Hi, I want us to make a small notebook computer for people who write and present on the road. They carry it all day in a shoulder bag, so closed it has to stay within 320 x 270 x 45 mm and 2.2 kg with its battery. Plan on 200,000 a year. The parts we tool ourselves should cost no more than 60 dollars a set.

The electronics people have fixed some things. The display is a 12.1-inch, 1024 x 768 module, 261 x 199 x 5 mm, with a 246 x 184.5 mm picture. The processor gives off 14 W and the whole machine draws up to 30 W. It uses our 19.5 V adapter with the 5.5 x 2.5 mm plug. We need two USB sockets, sound in and out, a monitor, network and modem socket, a Type II PC Card slot and a cable lock slot. It also drops onto our present dock: two 7 x 3 mm hooks 170 mm apart and 11 mm behind the front edge, two 3.5 mm pins 150 mm apart and 183 mm back, and a 46 x 6 mm connector centred 50 mm right of the middle and 160 mm back.

People type on it for hours, so letter keys at least 15 mm apart and 1.5 mm of travel. A hand leaning on the front with 30 N mustn't hurt anything inside. The lid should open to 120 degrees or more, stay put at any angle above 30, and open with one hand without lifting the base. It must stay shut in the bag, yet free with less than 6 N of thumb. I want an hour of hard work on battery, and a battery that changes without tools but can't drop out. Rooms up to 35 °C, no rain, and it has to pass IEC 60950.

# The design

**What fills the footprint**

The display sets the lid: 261 mm of panel plus 8.5 mm on each side, for a hinge arm, the lid's side screws and its wall, makes 278 mm. The base follows at 280 mm.

From front to back the base needs a palm rest, a keyboard and a battery. I give them 93.5, 100.5 and 45 mm, 239 mm in all. The disk and the PC Card slot lie under the palm rest, and the main board and cooler under the keyboard.

The alternative is to put the battery in front, under the palms. The disk, 100 x 70 mm, no longer fits beside it and goes to the rear. With walls that strip is about 73 mm deep and the whole base 267 mm, nearly all of the 270 mm allowed, and the thick end lies under the wrists. So the battery stays at the rear. Its 18.4 mm cells make the base 23 mm deep there, against 20 mm further forward.

**Stiff skins in little height**

The base floor and the lid's back are die-cast aluminium A380, 1.4 and 1.5 mm thick. In PC-ABS, equal bending stiffness needs about 3.1 times the thickness, the cube root of 71/2.4 GPa. That adds 6 mm to the closed height, uses up nearly all of the 45 mm, and weighs about 30% more per area.

Magnesium would save a third of the castings' mass. By estimate the mass limit is met without it, so the 60 dollars decide for aluminium.

The base is a tray, open at both sides. Two moulded side covers carry the port openings and close it. The palm rest, speaker deck, side covers and bezel are PC-ABS V0, because of the safety standard.

**A hand above the disk**

Ribs under the palm rest reach 4.4 mm below the deck and rest on two posts of the housing, one in front of the disk and one behind it. That leaves 3.3 mm to the disk bracket, but only about 1.3 mm to the nearest disk screw head. I estimate that the palm rest sinks 0.9 mm under 30 N.

**Eighty-seven keys**

The letter keys stand 17.7 x 17 mm apart and travel 2 mm. Scissor links would guide them well, but need two small links a key, 174 in all. I use one greased acetal plunger a key instead.

Its guide is 3.4 mm long at rest with 0.2 mm of play, so a cap can tip by about 0.2/3.4, or 3.4 degrees. The wide caps would tip visibly at their ends, so seven bent wire bars keep them level. Under each plunger a conductive silicone dome returns the key and closes the contact after 1.1 mm. A 0.5 mm aluminium plate backs the circuit.

**A lid that stays put**

The lid weighs about 0.72 kg, centred some 109 mm from the axis. That makes 0.77 N m when it lies level and 0.54 N m at 135 degrees.

In each hinge, two washers turn with the shaft against a fixed steel foot, under 480 N. Two faces x 0.12 x 480 N x 3.3 mm gives 0.38 N m, or 0.76 N m for the pair. I estimate that 0.93 N m would lift the base.

A nut on a solid stack would lose its clamp with a little wear. Nine disc springs, three nests of three, are squeezed by 3 x 0.11 = 0.33 mm, so 0.03 mm of wear costs only about a tenth.

Each foot has a leg with a screw 24 mm ahead of the axis. The lid's torque loads it with 0.38 N m / 24 mm = 16 N. The lid shell meets the foot at 135 degrees and stops there.

**A latch for one thumb**

An acetal slider in the lid carries a hook that catches 1.7 mm under the edge of a slot in the palm rest. A ramp on the hook moves the slider aside as the lid is pushed shut. The spring has a rate of 0.72 N/mm and is compressed 3.5 mm at rest. It pushes with 2.5 N there, 3.7 N where the hook lets go, and 4.7 N at the end of the 3 mm travel.

**A battery that cannot drop out**

Four cells of 3.7 V and 2.6 Ah hold 38.5 Wh. The pack slides in from the rear on two ledges. One sprung catch would hold it, but a knock in the bag could open it. So there are two: a sprung release, and a lock that stays where it is put. Both use the same slider moulding, and the release uses the latch's spring, which saves a tool and a part to stock.

**Fourteen watts under a keyboard**

The underside is about 0.067 m². At 10 W/m²K and 15 K above the room it sheds some 10 W, against 30 W drawn. So there is a blower.

Heat passes through a pad to a copper plate, then along a flattened heat pipe to 36 copper fins at the left vent. The pad costs 14 W x 0.19 K/W = 2.7 K. The pipe's top lies 0.8 mm under the keyboard plate.

**Making 200,000 a year**

- **Castings** need draft and even walls. Their threads are drilled and tapped afterwards, and the undercut slots for the bezel's claws are milled.
- **Mouldings** carry 18 knurled inserts for the screws. Gates sit on hidden edges or undersides.
- **Flat metal parts** are blanked, with holes wider than the sheet is thick. Feet, bumpers and screw covers are cut with steel-rule dies.
- **Bought parts** include the display, inverter, touchpad, disk, processor, blower, heat pipe, cells, sockets, disc springs and screws.

**Order of assembly**

1. Battery sliders, main board, blower, cooler, disk, card cage and small boards go into the housing.
2. The side covers go on from the sides, then the palm rest from above.
3. The lid is built up with latch, hinges, display and bezel. The speaker deck slides onto the hinge feet.
4. Lid and deck are set on the base and screwed from below. The lid's harness is plugged in through the open keyboard well.
5. The keyboard is plugged in, laid down and screwed from below. Port covers, feet and battery follow.

**Check against the brief**

- **Size:** met, within 320 x 270 x 45 mm. It is 281 mm wide, or 287 mm with the card's eject button out, 243 mm deep over the battery, and 38.5 mm high on its feet.
- **Mass:** 1.8 kg of 2.2 by estimate, to be weighed.
- **Display:** the bezel opening, 246.7 x 185.2 mm, clears the picture by 0.36 mm a side; whether tolerances use that up has to be worked out.
- **Keys:** met, at 17.7 x 17 mm (15 asked) and 2 mm of travel (1.5).
- **30 N on the palm rest:** to be tested. About 100 N at its rear edge beside the touchpad can reach a disk screw. On the left it sinks 0.4 mm onto the card cage, whose roof has to be worked out for the load.
- **Lid:** the 135 degrees are met (120 asked). Holding above 30 degrees (0.67 N m needed, 0.76 held, 0.68 after wear) and not lifting the base are to be tested. The nuts may need a tighter setting, under 0.93 N m. Near closed the lid may settle shut.
- **Latch:** 3.7 N of spring at release, 4.7 N at the end, of 6 allowed; friction, and staying shut in a bag, to be tested.
- **Battery:** 38.5 Wh / 30 W = 1.3 hours, to be tested. It changes without tools. The lock's finger presses with only about 2 N, so its hold in a bag needs a test too.
- **Cooling at 35 °C:** to be tested, as is any bow of the heat plate under the pad's pressure.
- **Dock:** the openings are wide enough for its hooks, pins and connector, but the main board lies 3 mm up over the right pin. Longer pins need a notch there, so their length has to be asked; docking is to be tested.
- **Ports, adapter and card slot:** all have their sockets and openings, but the data side is missed so far. The main board has no data buses and no clock, BIOS, sound or network chip. It will not boot until these are laid out. Power converters, charger and cell protection aren't shown either.
- **IEC 60950:** to be tested. The buttons, battery knobs and hinge covers close openings in the enclosure, where plain ABS would burn on, so they are made of its PC-ABS V0, at a slightly higher price. The keys are plain ABS; they lie outside it, above the aluminium plate. The lens, in unrated PC, needs a flame-rated grade, and the floor's 3 mm slots a check against the standard.
- **Cost:** not costed; the tooled set has to be priced against the 60 dollars. Aluminium castings, plungers, and the shared slider, spring and hinge arm serve it.

Some weak spots stay open. The open tray twists more easily than a closed box; by how much is still to be calculated. The cable lock slot is in plastic and needs a steel plate behind it. The two lamp boards are only glued and need a clip too. The keyboard is staked shut, so it is changed whole.

Two things are still missing from the model that follows, and they hold up its release: the data side of the main board, and the power parts named above.

design.py (build123d, millimetres) builds the pieces and their assembly, and ends with product, the parts list, where each made piece names the folder of its shop programs. Its other words: bodies: what moves as one, the first standing still; joins: how the copies of a body hold; joints: a tree, each at 0 in the pose drawn; after: joints that move first; holds_by: the pair that keeps a setting, or hand, or load; loose: taken away before the rest moves; stops: copies that meet at the end of a range; loops: pins that close a linkage; followers: pushed along until they touch; springs: their two ends; cables: drawn only; order: each copy with the way it comes from, and how far; show: about six seconds of the product at work; comes_out: pulls right out; along: threaded on before the wire is fixed; flexes: a piece that bends as the hinge; limbs: a latch, tab or flap that bends as part of its piece; carries: the load of its use; yearly: how many are made in a year; spec: the ratings, loads, sizes and flows of such a product; turn: leaves its place by turning; aside: pushed off its place meanwhile. Part 1 of 3:

FILE: design.py
"""Slim notebook computer with a 12.1 inch screen."""
from itertools import accumulate
from math import asin, cos, degrees, radians, tan

from build123d import *


CUT, CLIP, SIDES = Mode.SUBTRACT, Mode.INTERSECT, (1, -1)

# Base. Its pieces have z = 0 on the deck and y = 0 at the front edge.
WIDTH, DEPTH, THICK, POD = 280, 239, 20, 23
INNER, EDGE = 129, 128.85  # the two sides of the seam at the side covers
WALL, CAST, SIDE_WALL, PLAY = 1.5, 1.4, 2, 0.2
FLOOR, POD_FLOOR = CAST - THICK, CAST - POD
DECK = POD + 1  # over the table
HULL = [(0, -3.8), (16.2, -THICK), (187, -THICK), (193, -POD), (DEPTH - 0.7, -POD)]
FLANK = [(1, -4.5), (18, -8.5), (190, -15), (199, 0.5 - POD), (DEPTH - 2, 0.5 - POD)]
BELLY = (120, -18.8)
WELL_X, WELL_FRONT, WELL_REAR = 133.6, 93.5, 194
FRONT_FEET, REAR_FEET = [(s * 100, 30) for s in SIDES], [(s * 114, 217) for s in SIDES]
DOCK_HOOKS, DOCK_PINS = [(s * 85, 11) for s in SIDES], [(s * 75, 183) for s in SIDES]

# Screws from below, and the heights at which their towers end
M2, M2_HOLE, M2_CLEAR, M2_HEAD, INSERT_D, INSERT_L, BOSS_D = 2, 2.4, 2.6, 4.8, 3, 3, 6
LUG_X, LUG_YS, LUG_Z, LUG_H = 122, (24, 113, 181), -16.5, 3.2
PALM_SCREWS, TOWER_Z = [(-116, 14), (-62, 14), (18, 13), (116, 14), (-62, 86), (116, 85)], -11
PALM_POSTS = [(-24, 89)]
DECK_SCREWS = [(s * 94, y) for s in SIDES for y in (199, 229)]

# Keyboard: the widths of the keys in pitches, row by row from the front
PITCH, ROW, TOP_ROW, KEY_GAP, STROKE, CONTACT, PRELOAD, KEY_PLAY = 17.7, 17, 13.5, 0.6, 2, 1.1, 0.15, 0.2
FIELD_X, FIELD_Y = 7.5 * PITCH, WELL_FRONT + 1
KEYBOARD, KEYBOARD_AT = (2 * WELL_X - 0.8, WELL_REAR - WELL_FRONT - 0.5), (0, (WELL_FRONT + WELL_REAR) / 2)
MEMBRANE, MEMBRANE_HOLE, PLATE_HOLE, FUNCTION = 0.4, 3, 2.6, 15 / 17
LAYOUT = [[1, 1, 0.75, 1, 1, 3.25, 1] + [0.75] * 4 + [1] * 3, [2] + [1] * 13, [1.5] + [1] * 12, [1.25] + [1] * 12, [0.75] + [1] * 13 + [1.25], [FUNCTION] * 17]
KEY_NAMES = {1: "Key", 0.75: "Narrow key", 1.25: "Tab key", 1.5: "Lock key", 2: "Shift key", 3.25: "Space bar", FUNCTION: "Function key"}
KEYS = [(KEY_NAMES[w], (end - w / 2) * PITCH - FIELD_X, FIELD_Y + i * ROW + (TOP_ROW if w == FUNCTION else ROW) / 2) for i, row in enumerate(LAYOUT) for w, end in zip(row, accumulate(row))]
KEYS.append(("Enter key", FIELD_X - 0.75 * PITCH, FIELD_Y + 3 * ROW))
STEM_X = dict.fromkeys(KEY_NAMES.values(), 0) | {"Enter key": -3}
PLUNGERS = [(x + STEM_X[name], y) for name, x, y in KEYS]
CAP_TOP, CAP_ROOF, CAP_FOOT, CAP_SLOPE = 1.1, 0.1, -1.2, 33
PLUNGER, SOCKET, DOME_ROOM, FLANGE = 8, 5.6, 6.6, 9.4
GATE_SLOT = 3  # the flange guides on all four sides; its gate runs free in a slot of the well
KEY_WELL, COLLARS = (FLANGE + KEY_PLAY, FLANGE + KEY_PLAY), {"Key": (10.4, 10.4), "Narrow key": (9.5, 10.4), "Function key": (10.4, 9.7)}
BEAD, BEADS = 0.8, [(s * (SOCKET / 2 - 0.2), -1.5) for s in SIDES]
GUIDE_TOP, COLLAR_TOP = CAP_FOOT - STROKE, CAP_ROOF - STROKE
GUIDE_UNDER, DOME_TOP, PLATE_TOP, PLATE_UNDER = GUIDE_TOP - 1.2, -3.1, -7.8, -8.3
MEMBRANE_TOP, FLANGE_UNDER = PLATE_TOP + MEMBRANE, GUIDE_UNDER - 0.9
KEY_SCREWS = [(3.75 * PITCH - FIELD_X, FIELD_Y + ROW / 2), (11.75 * PITCH - FIELD_X, FIELD_Y + 4.5 * ROW)]
KEY_PEGS = [(u * PITCH - FIELD_X, FIELD_Y + (row + 0.5) * ROW) for row, us in ((1, (3, 9, 11, 14)), (4, (1.75, 4.75, 7.75, 12.75))) for u in us]
WIRE, WIRE_SEAT, BAR_ARM, BAR_TIP, BAR_BEND, BAR_Z, BAR_SPANS = 0.8, 0.9, 6, 2.6, 1.2, -0.45, {"Short bar": 17.4, "Long bar": 48}  # they keep the wide keys level
TIP_ROOF, SEAT_UNDER = COLLAR_TOP - 1, GUIDE_UNDER - 0.6
TIP_HEIGHT = TIP_ROOF - WIRE_SEAT / 2
BAR_SLOPE = degrees(asin((BAR_Z - TIP_HEIGHT) / BAR_ARM))
BAR_REACH = BAR_ARM * cos(radians(BAR_SLOPE))
KEY_BARS = {name: [("Long bar" if name == "Space bar" else "Short bar", Pos(0, 5.9))] for name in ("Space bar", "Shift key", "Lock key", "Tab key")}
KEY_BARS["Enter key"] = [("Short bar", Pos(0, 14.2)), ("Short bar", Pos(10.6, -4) * Rot(0, 0, -90))]
BARS = [(kind, k, Pos(x, y) * place) for k, (name, x, y) in enumerate(KEYS) for kind, place in KEY_BARS.get(name, [])]
KEY_POSTS = [(-100, 113), (-105, 179), (0, 179), (108, 179), (-68, 115), (-65, 178), (20, 104), (100, 104), (30, 140)]

# Palm rest
PAD_X, PAD_Y, PAD_WINDOW, PAD_SIZE, SURROUND = -17.5, 60, (60, 42), (65, 47), (71, 54)
PAD_TOP, PAD_UNDER, REBATE = -1, -2.6, -0.5
CLICK_REAR, CLICK_END, CLICK_FRONT, CLICK_IN, CLICK_OUT, TAB_X = 31.5, 19, 14.5, 9, 35.5, 8
JOG_Y, JOG_Z, JOG_D, JOG_L = 24.5, -2.3, 6, 11
CENTRE_Y, CENTRE_BUTTON = 17.2, (13, 4)
CLICK_SWITCHES = [(PAD_X - 22, 24), (PAD_X + 22, 24), (PAD_X, CENTRE_Y)]
SWITCH_H, CLICK, SWITCH_Z = 4.3, 0.25, -5.5
SKIRT = -WALL - 0.4  # the buttons' tabs clear the deck, so that no tolerance holds a switch down
EYE_Y, LEAF, LEAF_T, PEG = 5, 2.4, 1, 1.6  # each button hangs on two leaves, whose eyes are staked under the deck
CLICK_EYES = {side: [(PAD_X + x, EYE_Y) for x in xs] for side, xs in ((-1, (-29, -11)), (1, (11, 29)), (0, (-5, 5)))}
CATCH_Y, CATCH = 11, (11, 4)
LENS_X, LENS_Y, LENS, SPACER_X, SPACER = 82, 4.5, (36, 4), 105.2, (10, 4)
LAMP_Z, LAMP_PITCH = -3.7, 10
GATE_LUG, GATE_Y, GATE_WELL, SPACER_Z = (2.4, 3), PAD_SIZE[1] / 2 + 1.2, (3, 0.6), -0.7  # the gates of surround and spacer stand free over openings in the palm rest

# Speaker deck
SPEAKER_X, SPEAKER_Y, SPEAKER_D, SPEAKER_Z = 100, 215, 20, -WALL - 1
GASKET = SPEAKER_D + 3, SPEAKER_D - 3
GRILLE_X, GRILLE_Y, GRILLE_PITCH, GRILLE_COUNT, GRILLE_HOLE = 95.5, 202.5, 2.3, (14, 10), 1.3
POWER, POWER_BUTTON = (117.5, 205.5), (15, 11)
POWER_EYES = [(POWER[0] + s * 4, 222) for s in SIDES]

# Ports as (y, z): on the right
USB_R, PHONES, MIC, LINK, DC_OUT = (41.5, -6.1), (58, -7.5), (71, -7.5), (86, -11), (94.5, -11)
VENT_R, VGA, LOCK, RJ45, RJ11 = (111.5, -9.5), (144, -12.3), (177, -8), (203.5, -11.5), (222.5, -11.5)
DOOR_X, DOOR_W, FLAP_Y, FLAP = WIDTH / 2 - 0.8, 40, 214, (42, 20.5)
DOOR_PEGS, FLAP_PEGS = [(VGA[0] + s * 16, -4.5) for s in SIDES], [(FLAP_Y, z) for z in (-3.6, -19.5)]
TETHER, TETHER_D, DOOR_OUT = (VGA[0] + 18.3, VGA[1]), 1.6, 8  # the door draws out on it and swings aside
# and on the left
CARD, READER, VENT_L, USB_L, DC_IN = (50, -5), (96, -13.6), (145, -11.5), (203, -8.1), (219, -7.5)
EJECTOR, EJECTOR_ROD = (CARD[0] + 31.5, CARD[1]), (3, 2.4)
MOUTH = WIDTH / 2 - SIDE_WALL - PLAY
LEG, LEG_HOLE = 1, 1.3  # soldered through the board, they take the plugs' force
LEGS, WIDE_LEGS = ([(x, s * y) for s in SIDES for x in (-10.8, -7)] for y in (2.9, 12.5))

# Inside the base
BOARD, MAIN_Z, PORT_Z, INLET_Z = 1.2, -15.8, -10, -12
MAIN_SCREWS = [(-84, 89), (-40, 98), (60, 98), (124, 124), (116, 166), (88, 187), (-56, 168)]
PORT_SCREWS, INLET_SCREWS = [(120.5, 36), (120.5, 64.5)], [(-121, 211), (-113, 211)]
BUTTON_SCREWS, POWER_SCREW = [(PAD_X + s * 12.5, 24) for s in SIDES], (116, 213.5)
JACK_SCREWS, JACK_Z = [(119.5, 197.5), (121, 222)], -17
DISK_X, DISK_Y, DISK, DISK_TOP = 56, 54.5, (100, 70, 9.5), -8.7
DISK_HOLES = [(DISK_X - 36 + dx, DISK_Y + s * 30.86) for dx in (0, 76.6) for s in SIDES]  # SFF-8201 bottom holes
DISK_SCREWS, BRACKET = [(DISK_X + x, DISK_Y + y) for x, y in ((55, 15), (55, -15), (-55, 30.5), (-26, -40))], 1  # the left end stays free for the disk's plug
BRACKET_OUTLINE = [(DISK_X + x, DISK_Y + y, 2) for x, y in ((59, 19.5), (45, 19.5), (45, 35), (-59, 35), (-59, 26), (-45, 26), (-45, -35), (-31, -35), (-31, -44), (-21, -44), (-21, -35), (45, -35), (45, -19.5), (59, -19.5))]
BRACKET_HOLES = [(DISK_HOLES, 3.4), (DISK_SCREWS, M2_HOLE), ([(DISK_X + 20 * i, DISK_Y + 18 * j) for i in (-1, 0, 1) for j in (-1, 0, 1)], 13)]
PALM_RIB, PALM_RIB_Z, RIB_PITCH = 1.2, -4.4, 19  # a grid of ribs keeps the palm rest off the disk
RIB_POSTS, RIB_POST = [(DISK_X, 15), (DISK_X, 91.2)], (4, CAST)  # they carry it in front of the disk and behind it
CAGE_SCREWS, CAGE_UNDER = [(x, CARD[0] + s * 32) for x in (-108, -72) for s in SIDES], -8.2
CPU, CPU_LID, CPU_H, HEAT_PLATE_Z, HEAT_PLATE = (-24, 140), (31, 31), 2.6, -12.1, ((52, 52), 1, 4)
THERMAL_PAD = 1.5  # squeezed to 1.1
COOLER_SCREWS = [(CPU[0] + s * 22, CPU[1] + t * 22) for s in SIDES for t in SIDES]
FAN, FAN_SIZE, FAN_TOP, FIN_X, FIN_PITCH, FIN_COUNT, FIN_SIZE = (-92, 145), 54, -11.4, -127, 1.5, 36, (13, 5.5, 0.2)
FAN_SCREWS = [(-61, 146), (-92, 176)]
DOCK, MEMORY, BACKUP = (50, 160), (76, 128), (118.5, 143)
MODULE_Z = MAIN_Z + 3.3  # a two-sided SO-DIMM clears the chips under it

# Battery
BAY_X, BAY_Y, LEDGE_X = 86.5, 196, 84
PACK_FRONT, PACK_REAR, PACK_TOP, PACK_SEAM, PACK_WALL = BAY_Y + 0.5, 243, -1.8, -12.4, 1.2
CELL_YS, PLUG_X, PACK_BOARD_Z, CELL_L, CELL_D, TAB = (212.3, 232.1), 74.5, MAIN_Z, 65, 18.4, 0.3
GUIDE_X, GUIDE_Z, GUIDE_RIB, STRAP, STRAP_BEND, RING = -3, -3.4, 1.2, (6, 6, 10.5), 0.5, (18, 7.5, 0.5)
CELL_ENDS, DIVIDER_Y = [GUIDE_X - s * (CELL_L + STRAP[0] / 2) for s in SIDES], sum(CELL_YS) / 2
SLIDER_X, SLIDER_Y, SLIDE, KNOB_PEGS = 40, 181.5, 3, [(s * 3.5, 0) for s in SIDES]
FINGER, FINGER_LIFT, FINGER_ROOT, DETENT_X, TOOTH, DETENT, DETENT_POST = 1.5, 0.5, 7, 20.5, 1.25, 0.95, 2.2
PACK_PEGS, HOOK_POCKETS = [(PLUG_X - 1.5, 206), (PLUG_X + 1.5, 236)], [(s * SLIDER_X - 1.7, PACK_FRONT) for s in SIDES]
POCKET_REAR, WELD_STEP, WELD_RIDGE = CELL_YS[0] - CELL_D / 2 - 0.1, 0.35, 0.35
SPRING_D, SPRING_WIRE, SPRING_L, SPRING_FREE, SPRING_Z = 3, 0.35, 12, 15.5, FLOOR + 2

# Lid. Its pieces have their origin on the hinge axis, y up the lid and z toward the user.
HINGE_Y, HINGE_Z, OPEN, WIDE_OPEN = 231, 8, 97, 135
LID_X, LID_L, BAR_X, NOTCH_Y, KNUCKLE, SEAM, LID_WALL, BACK_WALL = 139, 230, 101.3, 7, 6.5, 2.5, 1.3, 1.5
CROWN_Y, TIP_Z = 122, -3.2  # the back curves from here to the tip
SCREEN_Y, PICTURE, PANEL, PANEL_Z = 114, (246, 184.5), (261, 199, 5), 3.9
SIDE_SCREW_YS, SIDE_SCREW_Z, EAR_X, EAR_W = (32, 172), PANEL_Z - PANEL[2] / 2, 135, 10
SIDE_SCREWS = [(y, SIDE_SCREW_Z) for y in SIDE_SCREW_YS]
BUMPERS, SLIT_X = [(s * 112, 213.5) for s in SIDES], -68
HOOK_Y, GRIP_Y, GRIP_L, LATCH_END, LATCH_Z = HINGE_Y - CATCH_Y, 222.5, 32, -18, 2.8
LATCH_SCREWS, LATCH_SEAT, SHOULDER, LATCH_TAP = [(x, HOOK_Y - 1.5) for x in (-9, 13)], 1.2, (3, 2), 2.8
GRIP_BACK, LATCH_REAR = SEAM + 0.1, GRIP_Y + 2
HOOK_X, BARB, HOOK_CATCH = (0.2, CATCH[0] / 2 - 0.3), 2, HINGE_Z + WALL + 0.5
ARM_X, STEEL, FOOT_T, WASHER, SLEEVE, SHAFT_D = PANEL[0] / 2, 1.5, 2, 1, 4, 4
RIB_X = ARM_X + STEEL + 0.15
ARM_END, ARM_EYE, ARM_BACK, ARM_SQUARE, ARM_HOLE = SIDE_SCREW_YS[1] + 5, SIDE_SCREW_Z + 3.5, SIDE_SCREW_Z - 3.5, (SHAFT_D + 0.1, SHAFT_D + 0.1), 2.2
ARM_OUTLINE = [(-ARM_EYE, -ARM_EYE, 4.8), (6, -ARM_EYE, 1), (6, ARM_BACK, 1), (ARM_END, ARM_BACK, 2), (ARM_END, ARM_EYE, 2), (-ARM_EYE, ARM_EYE, 4.8)]
FOOT_X = ARM_X - SLEEVE - WASHER
DISCS, NEST, DISC_T, DISC_H = 9, 3, 0.4, 0.49  # three nests of three in series, 480 N: the nut sets each greased hinge to 0.38 N m
NEST_H, STACK_X = DISC_H + (NEST - 1) * DISC_T, FOOT_X - FOOT_T - WASHER
DISC_PLACES = [(STACK_X - NEST_H * p - DISC_T * i - DISC_H * (p % 2), 180 * (1 - p % 2)) for p in range(DISCS // NEST) for i in range(NEST)]
NUT_X = STACK_X - NEST_H * DISCS / NEST
HEAD_D, HEAD_L, NECK_L, SHAFT_L, THREAD_L, WASHER_D, PIVOT_D = 7, 3, STEEL - 0.1, 20, 8, 8.5, SHAFT_D + 0.1
ACROSS_FLATS, FLATS_FROM = 3.2, 0.5 - STEEL - SLEEVE
WASHER_HOLE = ACROSS_FLATS + 0.1, SHAFT_D + 0.2
FOOT_W, FOOT_Z, FOOT_LEG_X, FOOT_LEG_W, FOOT_LEG = 9.2, -19, 106, 7, 24  # the leg runs forward to take the lid's torque
FOOT_SCREWS = [(s * x, y) for s in SIDES for x, y in ((116, HINGE_Y), (FOOT_LEG_X, HINGE_Y), (FOOT_LEG_X, HINGE_Y - FOOT_LEG))]
INVERTER_X, INVERTER = 35, (115, 10)
CLAW_W, CLAW_Z, CLAW_BARB, LEDGE, CLAW_SLOT = 8, 0.2, 0.35, 0.7, (0.5, 1.5)  # the bezel's rim twists to let its claws under ledges of the shell, about 20 N each
CLAWS = [(x, LID_L - BACK_WALL, 1) for x in (-115, -80, -45, 45, 80, 115)] + [(x, BACK_WALL - KNUCKLE, -1) for x in (-85, -30, 30, 85)]  # on the inside of the wall, and the way out
MAGNET_AT, MAGNET = (-44, 217), ((8, 4), 2, 0.3)  # tells the button board that the lid is shut
COVER_X, COVER_L, COVER_R, COVER_LEG, COVER_CATCH = 112.6, 21, 6, 6, -WALL - 0.3


def block(x0, x1, y0, y1, z0, z1, r=0, draft=0, mode=Mode.ADD, on=Plane.XY):
    """A rectangle with corners r, extruded from z0 to z1."""
    pads([((x0 + x1) / 2, (y0 + y1) / 2)], (abs(x1 - x0), abs(y1 - y0)), z0, z1, r, draft, mode, on)


def pads(spots, size, z0, z1, r=0, draft=0, mode=Mode.ADD, on=Plane.XY):
    """A pattern of rectangles, or of circles if size is a diameter, extruded from z0 to z1."""
    with BuildSketch(on.offset(z0)) as sketch, Locations(*spots):
        if not isinstance(size, tuple):
            Circle(size / 2)
        elif 2 * r >= min(size):
            SlotOverall(max(size), min(size), rotation=90 * (size[1] > size[0]))
        elif r:
            RectangleRounded(*size, r)
        else:
            Rectangle(*size)
    extrude(sketch.sketch, abs(z1 - z0), dir=(on.z_dir * (z1 - z0)).normalized(), taper=draft, mode=mode)


def outline(points, on=Plane.XY):
    """A polygon; a third number rounds that corner."""
    with BuildSketch() as sketch:
        with BuildLine():
            Polyline(*[p[:2] for p in points], close=True)
        make_face()
        for p in points:
            if len(p) > 2:
                fillet(sketch.vertices().sort_by_distance(p[:2])[0], p[2])
    return on * sketch.sketch


def prism(points, z0, z1, draft=0, mode=Mode.ADD, on=Plane.XY):
    extrude(outline(points, on.offset(z0)), abs(z1 - z0), dir=(on.z_dir * (z1 - z0)).normalized(), taper=draft, mode=mode)


def grown(size, by):
    return size[0] + 2 * by, size[1] + 2 * by


def hull(inset, top, rear=DEPTH, points=HULL, corner=5, belly=None):
    """The base seen from the side."""
    with BuildSketch() as side:
        with BuildLine():
            Polyline(*points[2:], (rear, top), (points[0][0], top), *points[:2])
            ThreePointArc(points[1], belly, points[2]) if belly else Line(points[1], points[2])
        make_face()
        fillet(side.vertices().sort_by_distance(points[4])[0], corner)
        if inset:
            offset(amount=-inset, kind=Kind.INTERSECTION)
    return side.sketch


def insert_bosses(spots):
    pads(spots, BOSS_D, -WALL, TOWER_Z, draft=0.7)
    pads(spots, INSERT_D, TOWER_Z, TOWER_Z + INSERT_L, mode=CUT)
    pads(spots, INSERT_D - 0.2, TOWER_Z, -WALL, draft=0.7, mode=CUT)


def stakes(spots, d, root, end, staked):
    """Pegs, as moulded or with their heads formed hot."""
    way = 1 if end > root else -1
    pads(spots, d, root, end if staked else end + way * 1.45)
    if staked:
        pads(spots, 1.9 * d, end, end + way * 0.4)


# Seats of the bottom housing, each with its height
TOWERS = [([(s * LUG_X, y) for s in SIDES for y in LUG_YS], LUG_Z), (PALM_SCREWS + DECK_SCREWS, TOWER_Z), (KEY_SCREWS, PLATE_UNDER), (FOOT_SCREWS, FOOT_Z), (MAIN_SCREWS, MAIN_Z - BOARD)]
TAPPED = [(PORT_SCREWS, PORT_Z - BOARD), (INLET_SCREWS, INLET_Z - BOARD), (BUTTON_SCREWS + [POWER_SCREW], SWITCH_Z - BOARD), (JACK_SCREWS, JACK_Z),
          (DISK_SCREWS, DISK_TOP), (CAGE_SCREWS, CAGE_UNDER), (COOLER_SCREWS, HEAT_PLATE_Z), (FAN_SCREWS, FAN_TOP - 2)]
TAP_DEPTH, DRILL_DEPTH, TAP_DRILL = 3.9, 4.6, 1.6

def make_bottom_housing(drilled=True):
    with BuildPart() as outside:
        extrude(Plane.YZ * hull(0, -WALL), EDGE, both=True)
    with BuildPart() as housing:
        add(outside.part)
        extrude(Plane.YZ * hull(CAST, 2), INNER, both=True, mode=CUT)
        block(-INNER, INNER, 0, 10, -3, 0, mode=CUT)
        block(-BAY_X - 2.1, BAY_X + 2.1, BAY_Y - 2.1, DEPTH + 5, -POD, -WALL, r=2, draft=1)  # walls of the battery bay
        for spots, top in TOWERS:
            pads(spots, 7.4 + 2 * (top + POD) * tan(radians(1.5)), -POD, top, draft=1.5)
        for spots, top in TAPPED + [(KEY_POSTS, PLATE_UNDER), (PALM_POSTS, -WALL), ([POWER], SWITCH_Z - BOARD)]:
            pads(spots, 4.4 + 2 * (top + POD) * tan(radians(1.5)), -POD, top, draft=1.5)
        pads(RIB_POSTS, grown(RIB_POST, (PALM_RIB_Z + POD) * tan(radians(1.5))), -POD, PALM_RIB_Z, r=1, draft=1.5)
        pads(COOLER_SCREWS, 9.6, -POD, MAIN_Z - BOARD, draft=1.5)  # carry the board against the thermal pad
        pads([(SLIDER_X - 10 - SPRING_L - 1, SLIDER_Y)], (2, 6), FLOOR, SPRING_Z + 1)  # seat of the release's spring
        pads([(DETENT_X - SLIDER_X - SLIDE / 2, SLIDER_Y + FINGER / 2 + TOOTH - DETENT + DETENT_POST / 2)], DETENT_POST, FLOOR, FLOOR + 3)  # the lock's tooth clicks past this post
        add(outside.part, mode=CLIP)
        block(-BAY_X - 0.35, BAY_X + 0.35, BAY_Y - 0.35, DEPTH + 5, -WALL, POD_FLOOR, draft=1, mode=CUT)
        block(-LEDGE_X, LEDGE_X, BAY_Y, DEPTH + 5, -POD, POD_FLOOR, mode=CUT)
        block(-BAY_X, BAY_X, DEPTH - 5, DEPTH + 5, -POD, POD_FLOOR, mode=CUT)
        pads([(s * SLIDER_X - 0.5, BAY_Y - 1) for s in SIDES], (10, 6), -WALL, FLOOR, draft=1, mode=CUT)  # for the hooks
        pads([(PLUG_X, BAY_Y - 1)], (20, 6), -WALL, MAIN_Z - BOARD, draft=1, mode=CUT)
        for spots, top in TOWERS:
            pads(spots, M2_HEAD + 2 * (top - CAST + POD) * tan(radians(1.5)), -POD, top - CAST, draft=1.5, mode=CUT)
            pads(spots, M2_CLEAR, top - CAST, top, mode=CUT)
        for spots, top in TAPPED * drilled:
            pads(spots, M2, top - TAP_DEPTH, top, mode=CUT)
            pads(spots, TAP_DRILL, top - DRILL_DEPTH, top, mode=CUT)
        pads([(s * SLIDER_X - SLIDE / 2, SLIDER_Y) for s in SIDES], (12 + SLIDE + PLAY, 4.4), -THICK, FLOOR, mode=CUT)
        pads([DOCK], (47, 7), -THICK, FLOOR, r=1, mode=CUT)
        pads(DOCK_HOOKS, (8, 4), -THICK, -9, r=1, draft=1.5, mode=CUT)
        pads(DOCK_PINS, 4, -THICK, FLOOR, mode=CUT)
        pads([(-46 + 6 * i, 62) for i in range(7)], (3, 16), -THICK, FLOOR, r=1.5, mode=CUT)  # front vents
        with BuildSketch(Plane.XY.offset(FLOOR)), Locations(FAN), PolarLocations(15.5, 16):
            SlotOverall(14, 2.6)
        extrude(amount=-CAST, mode=CUT)
    return housing.part


def flank(inset):
    """The wedge of a side cover, from its seam outward."""
    with BuildPart() as wedge:
        loft([Plane.YZ.offset(INNER) * hull(inset, 0), Plane.YZ.offset(WIDTH / 2) * hull(inset, -0.6, DEPTH - 1, FLANK, 10, BELLY)], ruled=True)
        if inset:
            block(INNER, WIDTH / 2 - SIDE_WALL, 0, DEPTH, -POD, 0, mode=CLIP)
    return wedge.part


def side_cover():
    with BuildPart() as cover:
        add(flank(0))
        add(flank(WALL), mode=CUT)
        with BuildPart():
            pads([(y, LUG_Z + LUG_H / 2) for y in LUG_YS], (7.6, LUG_H + 0.3), WIDTH / 2 - 1, LUG_X - 3.5, draft=0.55, on=Plane.YZ)
            with BuildPart(mode=CLIP):
                add(flank(0))
                block(0, INNER, 0, DEPTH, -POD, 0)
        pads([(LUG_X, y) for y in LUG_YS], INSERT_D, LUG_Z - 1, LUG_Z + LUG_H + 1, mode=CUT)
        block(INNER - 1, WELL_X, WELL_FRONT, WELL_REAR, -3, 1, mode=CUT)
    return cover.part


def ports(spots, size, r=0):
    pads(spots, size, WIDTH / 2 - SIDE_WALL - 3, WIDTH / 2, r, mode=CUT, on=Plane.YZ)


def make_right_cover():
    with BuildPart() as cover:
        add(side_cover())
        ports([USB_R], (14, 6.4), 0.5)
        ports([PHONES, MIC], 6.4)
        ports([LINK, DC_OUT], (7.4, 6), 0.5)
        ports([(VENT_R[0] + 5.5 * i, VENT_R[1]) for i in (-1, 0, 1)], (3.4, 6.6), 1.7)
        ports([VGA], (20.5, 10.4), 1)
        ports([(VGA[0] + s * 12.5, VGA[1]) for s in SIDES], 5.6)
        ports([LOCK], (7, 3), 1.2)  # security slot, 7 x 3
        ports([RJ45], (12, 13), 0.5)
        ports([RJ11], (11, 11), 0.5)
        ports(DOOR_PEGS + FLAP_PEGS, 2)
        ports([TETHER], TETHER_D + PLAY)
        pads([(VGA[0], -10)], (DOOR_W + 2 * PLAY, 30), DOOR_X, WIDTH / 2, mode=CUT, on=Plane.YZ)
    return cover.part


def make_left_cover():
    with BuildPart() as cover:
        add(side_cover())
        ports([CARD], (55, 5.4), 0.5)  # Type II PC Card, 54 x 5
        ports([EJECTOR], grown(EJECTOR_ROD, 0.5), 0.5)
        ports([READER], (22.8, 4), 0.5)
        ports([(VENT_L[0] + 6 * i, VENT_L[1]) for i in range(-4, 5)], (4.4, 8), 1.5)
        ports([USB_L], (14, 6.4), 0.5)
        ports([DC_IN], 8)
        mirror(about=Plane.YZ, mode=Mode.REPLACE)
    return cover.part


def barbed_pegs(spots, root):
    behind = WIDTH / 2 - SIDE_WALL - PLAY
    pads(spots, 2.1, behind, root, on=Plane.YZ)
    pads(spots, 2.6, behind, behind - 1.2, draft=20, on=Plane.YZ)


def make_port_door():
    with BuildPart() as door:
        extrude(Plane.YZ.offset(DOOR_X) * hull(0, -0.6, DEPTH - 1, FLANK, 10, BELLY), 1, dir=(1, 0, 0))
        pads([(VGA[0], -10)], (DOOR_W, 30), INNER, WIDTH, mode=CLIP, on=Plane.YZ)
        barbed_pegs(DOOR_PEGS, DOOR_X)
        knot = WIDTH / 2 - SIDE_WALL - DOOR_OUT
        pads([TETHER], TETHER_D, knot, DOOR_X, on=Plane.YZ)
        pads([TETHER], 1.7 * TETHER_D, knot, knot - 2, draft=20, on=Plane.YZ)
        pads([(VGA[0] + 15, -16)], (7, 1.6), DOOR_X + 1, DOOR_X + 2, r=0.8, on=Plane.YZ)  # nail lip
    return door.part


def make_jack_flap():
    with BuildPart() as flap:
        pads([(FLAP_Y, RJ45[1])], FLAP, WIDTH / 2, WIDTH / 2 + 1.4, r=8, on=Plane.YZ)
        chamfer(flap.edges().group_by(Axis.X)[-1], 0.6)
        pads([(FLAP_Y, RJ45[1])], (1, 30), WIDTH / 2 + 0.9, WIDTH / 2 + 2, mode=CUT, on=Plane.YZ)  # each half folds back here
        pads([(FLAP_Y - FLAP[0] / 2 + 2, -4.5)], 6, WIDTH / 2, WIDTH / 2 + 2, mode=CUT, on=Plane.YZ)  # nail notch
        barbed_pegs(FLAP_PEGS, WIDTH / 2)
    return flap.part


def click_shape(side, gap):
    """A click button from above, with its curved front."""
    with BuildSketch() as shape:
        with BuildLine():
            Polyline((-CLICK_OUT, CLICK_END), (-CLICK_OUT, CLICK_REAR), (CLICK_OUT, CLICK_REAR), (CLICK_OUT, CLICK_END))
            ThreePointArc((CLICK_OUT, CLICK_END), (0, CLICK_FRONT), (-CLICK_OUT, CLICK_END))
        make_face()
        fillet(shape.vertices(), 2.5)
        split(bisect_by=Plane.YZ.offset(side * CLICK_IN), keep=Keep.TOP if side > 0 else Keep.BOTTOM)
        offset(amount=gap)
    return Pos(PAD_X, 0) * shape.sketch


def leaves(eyes, y):
    for x, eye in eyes:
        block(x - LEAF / 2, x + LEAF / 2, eye, y, SKIRT - LEAF_T, SKIRT)
    pads(eyes, (4, 4), SKIRT - LEAF_T, SKIRT, r=0.8)
    pads(eyes, PEG + 0.1, SKIRT - LEAF_T, SKIRT, mode=CUT)


def button_pegs(eyes, staked):
    pads(eyes, 2.8, -WALL, SKIRT)
    stakes(eyes, PEG, SKIRT, SKIRT - LEAF_T, staked)


def make_palm_rest(staked=True):
    with BuildPart() as rest:
        prism([(0, -3), (0, 0, 1.45), (WELL_FRONT, 0), (WELL_FRONT, -3), (WELL_FRONT - 1.3, -3), (WELL_FRONT - 1.4, -WALL), (WALL, -WALL), (WALL - 0.1, -3)], -EDGE, EDGE, on=Plane.YZ)
        insert_bosses(PALM_SCREWS)
        button_pegs(sum(CLICK_EYES.values(), []), staked)
        pads([(70, 55 + RIB_PITCH * i) for i in (-1, 0, 1)], (84, PALM_RIB), -WALL, PALM_RIB_Z)  # ribs over the disk
        pads([(DISK_X + RIB_PITCH * i, 53) for i in (-1, 0, 1, 2)], (PALM_RIB, 80), -WALL, PALM_RIB_Z)
        pads([(SPACER_X + 1.2, LENS_Y)], (SPACER[0] + 2.4, SPACER[1] + 2.4), -WALL, SPACER_Z - WALL, r=1.6)
        pads([(PAD_X, PAD_Y)], grown(PAD_SIZE, WALL + PLAY), -WALL, PAD_UNDER - WALL, r=2)
        pads([(PAD_X, PAD_Y)], grown(SURROUND, PLAY), REBATE, 0, r=5, mode=CUT)
        pads([(PAD_X, PAD_Y)], grown(PAD_SIZE, PLAY), PAD_UNDER, 0, r=0.5, mode=CUT)
        pads([(PAD_X, PAD_Y)], (26, 20), PAD_UNDER - WALL, 0, r=2, mode=CUT)
        pads([(PAD_X, PAD_Y + GATE_Y)], grown(GATE_LUG, 0.3), PAD_UNDER - WALL, 0, r=0.5, mode=CUT)
        for s in SIDES:
            extrude(click_shape(s, 0.1), WALL, dir=(0, 0, -1), mode=CUT)
        pads([(PAD_X, JOG_Y)], (JOG_L + 4, JOG_D + 1), -WALL, 0, r=0.5, mode=CUT)
        pads([(PAD_X, CENTRE_Y)], grown(CENTRE_BUTTON, PLAY), -WALL, 0, r=1, mode=CUT)
        pads([(0, CATCH_Y)], CATCH, -WALL, 0, r=0.8, mode=CUT)
        pads([(LENS_X, LENS_Y)], grown(LENS, 0.1), -WALL, 0, r=1.6, mode=CUT)
        pads([(SPACER_X, LENS_Y)], grown(SPACER, 0.1), SPACER_Z, 0, r=1.6, mode=CUT)
        pads([(SPACER_X, LENS_Y)], GATE_WELL[0], SPACER_Z, SPACER_Z - GATE_WELL[1], mode=CUT)
        pads([(LENS_X + s * 21, LENS_Y + 3.5) for s in SIDES], (2, 5), -WALL, LAMP_Z)  # carry the lamp board
    return rest.part


def make_touchpad_surround():
    with BuildPart() as surround:
        pads([(0, 0)], SURROUND, REBATE, 0.6, r=4.8)
        chamfer(surround.edges().group_by(Axis.Z)[-1], 0.5)
        pads([(0, 0)], PAD_SIZE, PAD_TOP, REBATE, r=0.5)
        pads([(0, 0)], grown(PAD_WINDOW, 0.4), 0.6, PAD_TOP, r=1, draft=15, mode=CUT)
        pads([(0, GATE_Y)], GATE_LUG, PAD_TOP, REBATE, r=0.3)
    return surround.part


def make_click_button(side):
    x, y = CLICK_SWITCHES[side > 0]
    with BuildPart() as button:
        extrude(Pos(0, 0, SKIRT) * click_shape(side, -0.1), 0.6 - SKIRT, dir=(0, 0, 1))
        pads([(x, y)], (20, 8), SKIRT, -0.6, r=1, mode=CUT)
        pads([(x, y)], 2.5, SWITCH_Z + SWITCH_H, -0.6)
        pads([(x + s * TAB_X, y + 6.9) for s in SIDES], (4, 4.6), SKIRT - 1, SKIRT)  # tabs under the palm rest
        leaves(CLICK_EYES[side], CLICK_END + 0.5)
    return button.part


def make_centre_button():
    with BuildPart() as button:
        pads([(0, 0)], CENTRE_BUTTON, SKIRT, 0.4, r=0.8)
        pads([(0, 0)], (7, 5), SKIRT, SWITCH_Z + SWITCH_H, mode=CUT)
        leaves([(x - PAD_X, y - CENTRE_Y) for x, y in CLICK_EYES[0]], 1.5)
    return button.part


def make_lens():
    with BuildPart() as lens:
        pads([(0, 0)], LENS, -WALL, 0.2, r=1.5)
        block(1 - LENS[0] / 2, LENS[0] / 2 - 1, 0, 3.5, -WALL - 1, -WALL)
    return lens.part


def make_spacer():
    with BuildPart() as spacer:
        pads([(0, 0)], SPACER, SPACER_Z, 0.5, r=1.5)
        chamfer(spacer.edges().group_by(Axis.Z)[-1], 0.3)
    return spacer.part


def make_speaker_deck(staked=True):
    columns, rows = GRILLE_COUNT
    grid = [(s * (GRILLE_X + i * GRILLE_PITCH), GRILLE_Y + j * GRILLE_PITCH, i, j) for s in SIDES for i in range(-6, columns) for j in range(-2, rows)]
    grid = [p for p in grid if abs(p[0] - POWER[0]) > POWER_BUTTON[0] / 2 + 1.7 or abs(p[1] - POWER[1]) > POWER_BUTTON[1] / 2 + 1.7]
    with BuildPart() as deck:
        block(-EDGE, EDGE, WELL_REAR, DEPTH, -WALL, 0, r=0.5)
        insert_bosses(DECK_SCREWS)
        pads([POWER], grown(POWER_BUTTON, PLAY), -WALL - 3, 0, r=3.2, mode=CUT)
        for s in SIDES:
            block(s * (COVER_X - COVER_L / 2 + 1), s * (FOOT_X + 0.3), HINGE_Y - FOOT_W / 2 - PLAY, HINGE_Y + FOOT_W / 2 + PLAY, -WALL, 0, mode=CUT)
            block(s * (FOOT_X - FOOT_T - 0.3), s * (FOOT_X + 0.3), HINGE_Y, DEPTH, -WALL, 0, mode=CUT)  # lets the hinge foot and the harness in from behind
        pads([(s * COVER_X, HINGE_Y) for s in SIDES], (COVER_LEG + PLAY, 2 * COVER_R + 0.1), -WALL, 0, mode=CUT)
        button_pegs(POWER_EYES, staked)
        half = GUIDE_RIB / 2  # keeps the battery square
        prism([(GUIDE_X + x, y) for x, y in ((-half, PACK_FRONT), (half, PACK_FRONT), (half, DEPTH - 3), (0.3, DEPTH - 1), (-0.3, DEPTH - 1), (-half, DEPTH - 3))], -WALL, GUIDE_Z + PLAY)
        pads([(x, y) for x, y, i, j in grid if min(i, j) >= 0], GRILLE_HOLE, -WALL, 0, mode=CUT)
        pads([(x, y) for x, y, i, j in grid if min(i, j) < 0 and (i + j) % 2], GRILLE_HOLE, REBATE, 0, mode=CUT)  # dimples
    return deck.part


def make_speaker_gasket():
    return make_tube(*GASKET, 0, -WALL - SPEAKER_Z)


def make_power_button():
    with BuildPart() as button:
        pads([(0, 0)], POWER_BUTTON, SKIRT, 0.5, r=3)
        pads([(0, 0)], (11, 8), SKIRT, -0.6, r=2, mode=CUT)
        pads([(0, 0)], 2.5, SWITCH_Z + SWITCH_H, -0.6)
        pads([(0, -5.4)], (6, 2.6), SKIRT - 1, SKIRT)
        leaves([(x - POWER[0], y - POWER[1]) for x, y in POWER_EYES], 4.1)
    return button.part


def make_key(name):
    """The cap's stub is pressed into the plunger, where two beads hold it. Wide caps clip on levelling bars."""
    if name == "Enter key":
        x, y, step = (1.5 * PITCH - KEY_GAP) / 2, ROW - KEY_GAP / 2, PITCH / 4
        points = [(-x, -y), (x, -y), (x, y), (-x - step, y), (-x - step, KEY_GAP / 2), (-x, KEY_GAP / 2)]
    else:
        wide = next(w for w in KEY_NAMES if KEY_NAMES[w] == name)
        x, y = (wide * PITCH - KEY_GAP) / 2, ((TOP_ROW if wide == FUNCTION else ROW) - KEY_GAP) / 2
        points = [(-x, -y), (x, -y), (x, y), (-x, y)]
    stem = [(STEM_X[name], 0)]
    with BuildPart() as key:
        prism([(*p, 1.6) for p in points], CAP_FOOT, CAP_FOOT + 0.4)
        prism([(*p, 1.6) for p in points], CAP_FOOT + 0.4, CAP_TOP, CAP_SLOPE)
        with BuildSketch(Plane.XY.offset(CAP_FOOT)):
            add(outline([(*p, 2.2) for p in points]))
            offset(amount=-1.1)
        extrude(amount=CAP_ROOF - CAP_FOOT, taper=15, mode=CUT)
        pads(stem, (SOCKET + 0.1, SOCKET + 0.1), CAP_ROOF, -2, r=0.55)
        pads([(STEM_X[name] + u, z) for u, z in BEADS], BEAD, -1.5, 1.5, on=Plane.XZ)
        pads(stem, (SOCKET - 2.2, SOCKET - 2.2), CAP_ROOF, -2, r=0.3, mode=CUT)
        for kind, place in KEY_BARS.get(name, []):
            x = BAR_SPANS[kind] / 2 - BAR_BEND
            with BuildPart(mode=Mode.PRIVATE) as clips:
                pads([(s * (x - 1), 0) for s in SIDES], (1.6, 2.3), CAP_ROOF + 0.1, BAR_Z - 0.6)
                pads([(0, BAR_Z)], WIRE_SEAT, -x, x, mode=CUT, on=Plane.YZ)
                pads([(0, 0)], (2 * x, 0.9 * WIRE), BAR_Z, CAP_FOOT, mode=CUT)
            add(place * clips.part)
    return key.part


def make_bar(kind):
    x = BAR_SPANS[kind] / 2
    with BuildPart() as bar:
        with BuildLine() as path:
            FilletPolyline((BAR_TIP - x, -BAR_ARM), (-x, -BAR_ARM), (-x, 0), (x, 0), (x, -BAR_ARM), (x - BAR_TIP, -BAR_ARM), radius=BAR_BEND)
        with BuildSketch(Plane((BAR_TIP - x, -BAR_ARM), z_dir=(1, 0, 0))):
            Circle(WIRE / 2)
        sweep(path=path.wire())
    return bar.part


def at_bar_tips(across, along, z0, z1):
    """A block at each tip: across counts from the bar's arm inward, along from the tip toward the bar."""
    with BuildPart() as blocks:
        for kind, _, place in BARS:
            for s in SIDES:
                block(*(s * (BAR_SPANS[kind] / 2 - u) for u in across), *(v - BAR_REACH for v in along), z0, z1, on=Plane(place))
    return blocks.part

def hook_windows():
    return at_bar_tips((1.3, 2.7), (-1.3, 0.6), SEAT_UNDER, TIP_ROOF)


def make_plunger():
    with BuildPart() as plunger:
        pads([(0, 0)], (PLUNGER, PLUNGER), GUIDE_UNDER, CAP_ROOF, r=1, draft=0.5)
        pads([(0, 0)], (FLANGE, FLANGE), GUIDE_UNDER, FLANGE_UNDER, r=1)
        pads([(0, 0)], (SOCKET, SOCKET), CAP_ROOF, DOME_TOP + 0.9, r=0.5, mode=CUT)
        pads(BEADS, BEAD + 0.05, -1.7, 1.7, mode=CUT, on=Plane.XZ)
        pads([(0, 0)], (DOME_ROOM, DOME_ROOM), DOME_TOP, FLANGE_UNDER, r=0.5, mode=CUT)
    return plunger.part


def make_dome():
    """Conductive silicone of 30 Shore A. Its skirt gives way at 0.65 N; the pip then bridges the membrane's contact and takes the rest of the stroke."""
    high, pip, foot, neck, skirt = DOME_TOP - MEMBRANE_TOP + PRELOAD, CONTACT + PRELOAD, (2.55, 0.3), (0.7, 3.2), 0.62
    with BuildPart() as dome:
        revolve(outline([(foot[0], 0), (foot[0] + skirt, 0), (foot[0] + skirt, foot[1]), (neck[0] + skirt, neck[1]), (neck[0] + skirt, high), (0, high), (0, pip), (0.55, pip), (0.55, neck[1]), neck, foot], Plane.XZ), Axis.Z)
        pads([(foot[0], 0)], (2, 1), 0, 0.15, mode=CUT)  # lets the air out
    return dome.part


def keyboard_sheet(z0, z1):
    pads([KEYBOARD_AT], KEYBOARD, z0, z1, r=1)


def key_guide(collar):
    """A well for the plunger's flange, and a collar that rises into the cap."""
    with BuildPart() as guide:
        pads([(0, 0)], grown(KEY_WELL, 1.2), GUIDE_TOP, MEMBRANE_TOP, r=2)
        pads([(0, 0)], collar, GUIDE_TOP, COLLAR_TOP, r=1)
        if collar != COLLARS["Key"]:  # a small cap leaves room for two walls and the corners
            pads([(0, 0)], tuple(size if size == min(collar) else PLUNGER - 0.8 for size in collar), GUIDE_TOP, COLLAR_TOP, mode=CUT)
        pads([(0, 0)], KEY_WELL, GUIDE_UNDER, MEMBRANE_TOP, r=1, mode=CUT)
        pads([(0, 0)], (GATE_SLOT, ROW), GUIDE_UNDER, MEMBRANE_TOP, mode=CUT)
        pads([(0, 0)], (PLUNGER + KEY_PLAY, PLUNGER + KEY_PLAY), GUIDE_UNDER, COLLAR_TOP, r=1, mode=CUT)
    return guide.part


def make_key_frame(staked=True):
    guides = {name: key_guide(collar) for name, collar in COLLARS.items()}
    with BuildPart() as frame:
        keyboard_sheet(GUIDE_UNDER, GUIDE_TOP)
        add(at_bar_tips((-1.6, 3), (-2.5, 4.2), GUIDE_UNDER, SEAT_UNDER))
        add(at_bar_tips((-0.6, 2.7), (-1.3, 3.2), TIP_ROOF - WIRE_SEAT, GUIDE_TOP), mode=CUT)
        add(at_bar_tips((1.3, 2.7), (-2.5, 0.6), GUIDE_TOP, COLLAR_TOP))  # hooks, under which the tips slide
        add(hook_windows(), mode=CUT)
        pads(KEY_PEGS, (7, 3), GUIDE_UNDER, MEMBRANE_TOP)
        pads(KEY_SCREWS, (7, 6), GUIDE_UNDER, MEMBRANE_TOP)
        pads(KEY_SCREWS, INSERT_D, MEMBRANE_TOP, GUIDE_TOP, mode=CUT)
        stakes(KEY_PEGS, 2, MEMBRANE_TOP, PLATE_UNDER, staked)
        pads(PLUNGERS, grown(KEY_WELL, 0.6), GUIDE_TOP, MEMBRANE_TOP, mode=CUT)
        add([Pos(*spot) * guides.get(name, guides["Key"]) for spot, (name, x, y) in zip(PLUNGERS, KEYS)])
    return frame.part


def make_membrane():
    with BuildPart() as membrane:
        keyboard_sheet(0, MEMBRANE)
        pads(KEY_PEGS + KEY_SCREWS, MEMBRANE_HOLE, 0, MEMBRANE, mode=CUT)
    return membrane.part


def make_keyboard_plate():
    with BuildPart() as plate:
        keyboard_sheet(PLATE_UNDER, PLATE_TOP)
        pads(KEY_PEGS + KEY_SCREWS, PLATE_HOLE, PLATE_UNDER, PLATE_TOP, mode=CUT)
    return plate.part


FLATS = {"Front foot": ((20, 7), DECK - THICK, 3.5), "Rear foot": ((6, 16), DECK - POD, 3), "Bumper": ((12, 4), 2, 1.9), "Screw cover": ((6.5, 9.5), 0.5, 2), "Cell tab": ((6, 27), TAB, 1), "Cell link": ((14, 6), TAB, 1)}  # size, thickness, corner
SEATED = {DISK_TOP: BRACKET, HEAT_PLATE_Z: 1}  # sheets under screws; the others are as thick as a board

# Circuit boards: outline, screw holes, cut-outs for bosses, height of the top face
MAIN_OUTLINE = [(-126, 86), (-78, 86), (-78, 93), (122, 93), (122, 80), (132.5, 80), (132.5, 106), (114, 106), (114, 120), (132.5, 120), (132.5, 172), (98, 172), (98, 193), (64, 193), (64, 174),
                (-61, 174), (-61, 154), (-55, 154), (-55, 138), (-61, 138), (-61, 112), (-76, 112), (-76, 108), (-126, 108)]
BOARDS = {"Main board": (MAIN_OUTLINE, MAIN_SCREWS, [(p, 7) for p in COOLER_SCREWS + KEY_POSTS[6:]] + [(KEY_SCREWS[0], 10), (KEY_SCREWS[1], 10)], MAIN_Z),
          "Port board": ([(116, 31), (134, 31), (134, 77), (116, 77)], PORT_SCREWS, [], PORT_Z),
          "Inlet board": ([(-136, 194.5), (-110, 194.5), (-110, 225), (-136, 225)], INLET_SCREWS, [], INLET_Z),
          "Button board": ([(-47, 12), (-11, 12), (-5, 13), (12, 13), (12, 33), (-47, 33)], BUTTON_SCREWS, [], SWITCH_Z),
          "Power board": ([(110, 199), (122, 199), (122, 226), (110, 226)], [POWER_SCREW], [], SWITCH_Z),
          "Lamp board": ([(-23, -1.6), (23, -1.6), (23, 5), (-23, 5)], [], [], 0),
          "Pack board": ([(67, 198.5), (82, 198.5), (82, 239), (67, 239)], [], [(p, PEG + 0.1) for p in PACK_PEGS], PACK_BOARD_Z)}
LEG_HOLES = {"Main board": [(MOUTH + x, port[0] + y) for port, legs in ((LINK, LEGS), (DC_OUT, LEGS), (VGA, WIDE_LEGS)) for x, y in legs], "Inlet board": [(-MOUTH - x, DC_IN[0] + y) for x, y in LEGS]}
FRONT_ROW, REAR_ROW = 97.7, 169.3  # cable sockets on the main board, by what they lead to
PLUGS = {name: (x, FRONT_ROW) for name, x in {"buttons": -52, "card cage": 0, "disk": 40, "lamps": 86, "right ports": 112}.items()} | {"inlet": (88, 176), "fan": (-55, 130), "keyboard": (72.5, 101)}
PLUGS |= {name: (x, REAR_ROW) for name, x in {"screen": -30, "left port": -12.5, "left speaker": 9.5, "right speaker": 18.5, "network": 31, "inverter": 46, "power switch": 60}.items()}
BUTTON_PLUG, PAD_PLUG, PORT_PLUG, SWITCH_PLUG, INLET_PLUG, USB_PLUG = (-33.5, 17.5), (-3, 17.5), (121.5, 52), (116.5, 220.5), (-112.8, DC_IN[0]), (-115.5, USB_L[0] - 1.5)
LAMP_LANDS, CELL_LANDS = 3.2, [(PLUG_X + 2.8 * (i - 2), 228.7) for i in range(5)]
TAIL_LANDS, THERMISTOR_LANDS = (PLUGS["keyboard"][0], WELL_FRONT + 2), (PLUG_X - 4.5, 236)


def make_board(name):
    points, screws, holes, _ = BOARDS[name]
    with BuildPart() as board:
        prism([(*p, 1) for p in points], 0, BOARD)
        for spot, d in holes + [(p, 2.2) for p in screws] + [(p, LEG_HOLE) for p in LEG_HOLES.get(name, [])]:
            pads([spot], d, 0, BOARD, mode=CUT)
    return board.part


def make_disk_bracket():
    with BuildPart() as bracket:
        prism(BRACKET_OUTLINE, 0, BRACKET)
        for spots, d in BRACKET_HOLES:
            pads(spots, d, 0, BRACKET, mode=CUT)
    return bracket.part


def make_heat_plate():
    with BuildPart() as plate:
        pads([CPU], HEAT_PLATE[0], 0, *HEAT_PLATE[1:])
        pads(COOLER_SCREWS, M2_HOLE, 0, HEAT_PLATE[1], mode=CUT)
    return plate.part


def make_fins():
    length, high, strip = FIN_SIZE
    with BuildPart() as fins:
        pads([(i * FIN_PITCH, length / 2) for i in range(FIN_COUNT)], (strip, length), 0, high)
        for first, z in ((0, high - strip), (1, 0)):
            pads([((i + 0.5) * FIN_PITCH, length / 2) for i in range(first, FIN_COUNT - 1, 2)], (FIN_PITCH, length), z, z + strip)
    return fins.part


def make_flat(size, thick, r):
    """Feet, bumpers, screw covers, pads and tabs."""
    with BuildPart() as flat:
        pads([(0, 0)], size, 0, thick, r)
    return flat.part


def pack_half(inset, end):
    """The battery's body from its seam to the top or the bottom."""
    way = 1 if end > PACK_SEAM else -1
    with BuildPart() as half:
        block(inset + PLAY - BAY_X, BAY_X - PLAY - inset, PACK_FRONT + inset, PACK_REAR - inset, PACK_SEAM, end - way * inset, draft=1)
        fillet(half.edges().filter_by(Axis.X).group_by(Axis.Z)[-1 if way > 0 else 0].sort_by(Axis.Y)[-1], 9 - inset)
        if way < 0:  # the rebates run on the ledges of the bay
            for s in SIDES:
                block(s * (LEDGE_X - PLAY - inset), s * (BAY_X + 1), BAY_Y, PACK_REAR, -POD, POD_FLOOR + 0.1 + inset, mode=CUT)
    return half.part


def seam_band(outer, inner, deep, draft=0, top=PACK_SEAM):
    """A band under the pack's seam, between two depths in its wall."""
    with BuildPart() as band:
        for inset, slope, mode in ((outer, draft, Mode.ADD), (inner, -draft, CUT)):
            block(inset + PLAY - BAY_X, BAY_X - PLAY - inset, PACK_FRONT + inset, PACK_REAR - inset, top, top - deep, draft=slope, mode=mode)
    return band.part


def make_pack_top():
    with BuildPart() as shell:
        add(pack_half(0, PACK_TOP))
        add(pack_half(PACK_WALL, PACK_TOP), mode=CUT)
        with BuildPart():
            pads([(GUIDE_X, DIVIDER_Y)], (GUIDE_RIB + 2.6, 60), PACK_TOP, GUIDE_Z - PACK_WALL)
            for x, y in HOOK_POCKETS:  # roofs of the hooks' pockets
                block(x - 5, x + 7.2, y + 0.5, POCKET_REAR + 0.1, PACK_TOP, PACK_SEAM, draft=0.6)
                block(x - 3.8, x + 6, y + PACK_WALL + 0.2, POCKET_REAR - 1.2, PACK_SEAM, PACK_TOP - PACK_WALL, draft=0.6, mode=CUT)
            add(pack_half(0.3, PACK_TOP), mode=CLIP)
        pads([(GUIDE_X, DIVIDER_Y)], (GUIDE_RIB + PLAY, 60), PACK_TOP, GUIDE_Z, mode=CUT)
        add(seam_band(0.65, 1.15, WELD_STEP))
        add(seam_band(0.65, 1.15, WELD_RIDGE, 30, PACK_SEAM - WELD_STEP))  # energy director of 60 degrees, which melts into the bottom's step
        block(PLUG_X - 7.5, PLUG_X + 7.5, BAY_Y, BAY_Y + 3, PACK_SEAM - WELD_STEP - WELD_RIDGE, PACK_SEAM + 2, mode=CUT)
        pads(HOOK_POCKETS, (10, 5), PACK_SEAM, PACK_SEAM - WELD_STEP - WELD_RIDGE, mode=CUT)
        tongues = [(s * (BAY_X - PLAY - PACK_WALL - 1.1), y) for s in SIDES for y in (205, 228)]  # locate the halves for welding
        pads(tongues, (2.8, 1.5), PACK_TOP - 1, PACK_SEAM, draft=0.7)
        pads(tongues, (2, 1.2), PACK_SEAM, PACK_SEAM - 1.2)
    return shell.part


def pack_windows():
    """For the contacts and for the sliders' hooks."""
    with BuildPart() as windows:
        pads([(PLUG_X, PACK_FRONT)], (15, 5), PACK_SEAM, PACK_BOARD_Z - 0.4, draft=0.6)
        pads(HOOK_POCKETS, (7.6, 2 * (POCKET_REAR - 1.1 - PACK_FRONT)), PACK_SEAM, FLOOR - PLAY, draft=0.6)
    return windows.part


def make_pack_bottom():
    with BuildPart() as shell:
        add(pack_half(0, -POD))
        add(pack_half(PACK_WALL, -POD), mode=CUT)
        floor, grip = PACK_WALL - POD, [(GUIDE_X + 34, DIVIDER_Y)]
        pads([(PLUG_X, y) for x, y in PACK_PEGS], (13, 1.8), floor - 0.4, PACK_BOARD_Z - BOARD, draft=0.5)
        pads(PACK_PEGS, PEG, PACK_BOARD_Z - BOARD, PACK_BOARD_Z)
        block(CELL_ENDS[0] + 0.5, CELL_ENDS[1] - 0.5, DIVIDER_Y - 0.6, DIVIDER_Y + 0.6, floor, -9, draft=0.5)  # parts the rows
        for x, y in HOOK_POCKETS:  # the pockets are blind, and keep the front row in place
            block(x - 5, x + 7.2, y + 0.6, POCKET_REAR + 0.1, floor, PACK_SEAM, draft=0.6)
            block(x - 3.6, x + 6, y + PACK_WALL + 0.1, POCKET_REAR - 1.3, PACK_SEAM, floor, draft=0.6, mode=CUT)
        pads(grip, (42, 7.4), floor, floor + 1.8, r=3.7, draft=10)
        pads(grip, (40, 5.4), -POD, 1.8 - POD, r=2.7, draft=10, mode=CUT)  # finger grip
        add(seam_band(0.6, PACK_WALL + 0.1, WELD_STEP), mode=CUT)
        add(pack_windows(), mode=CUT)
    return shell.part
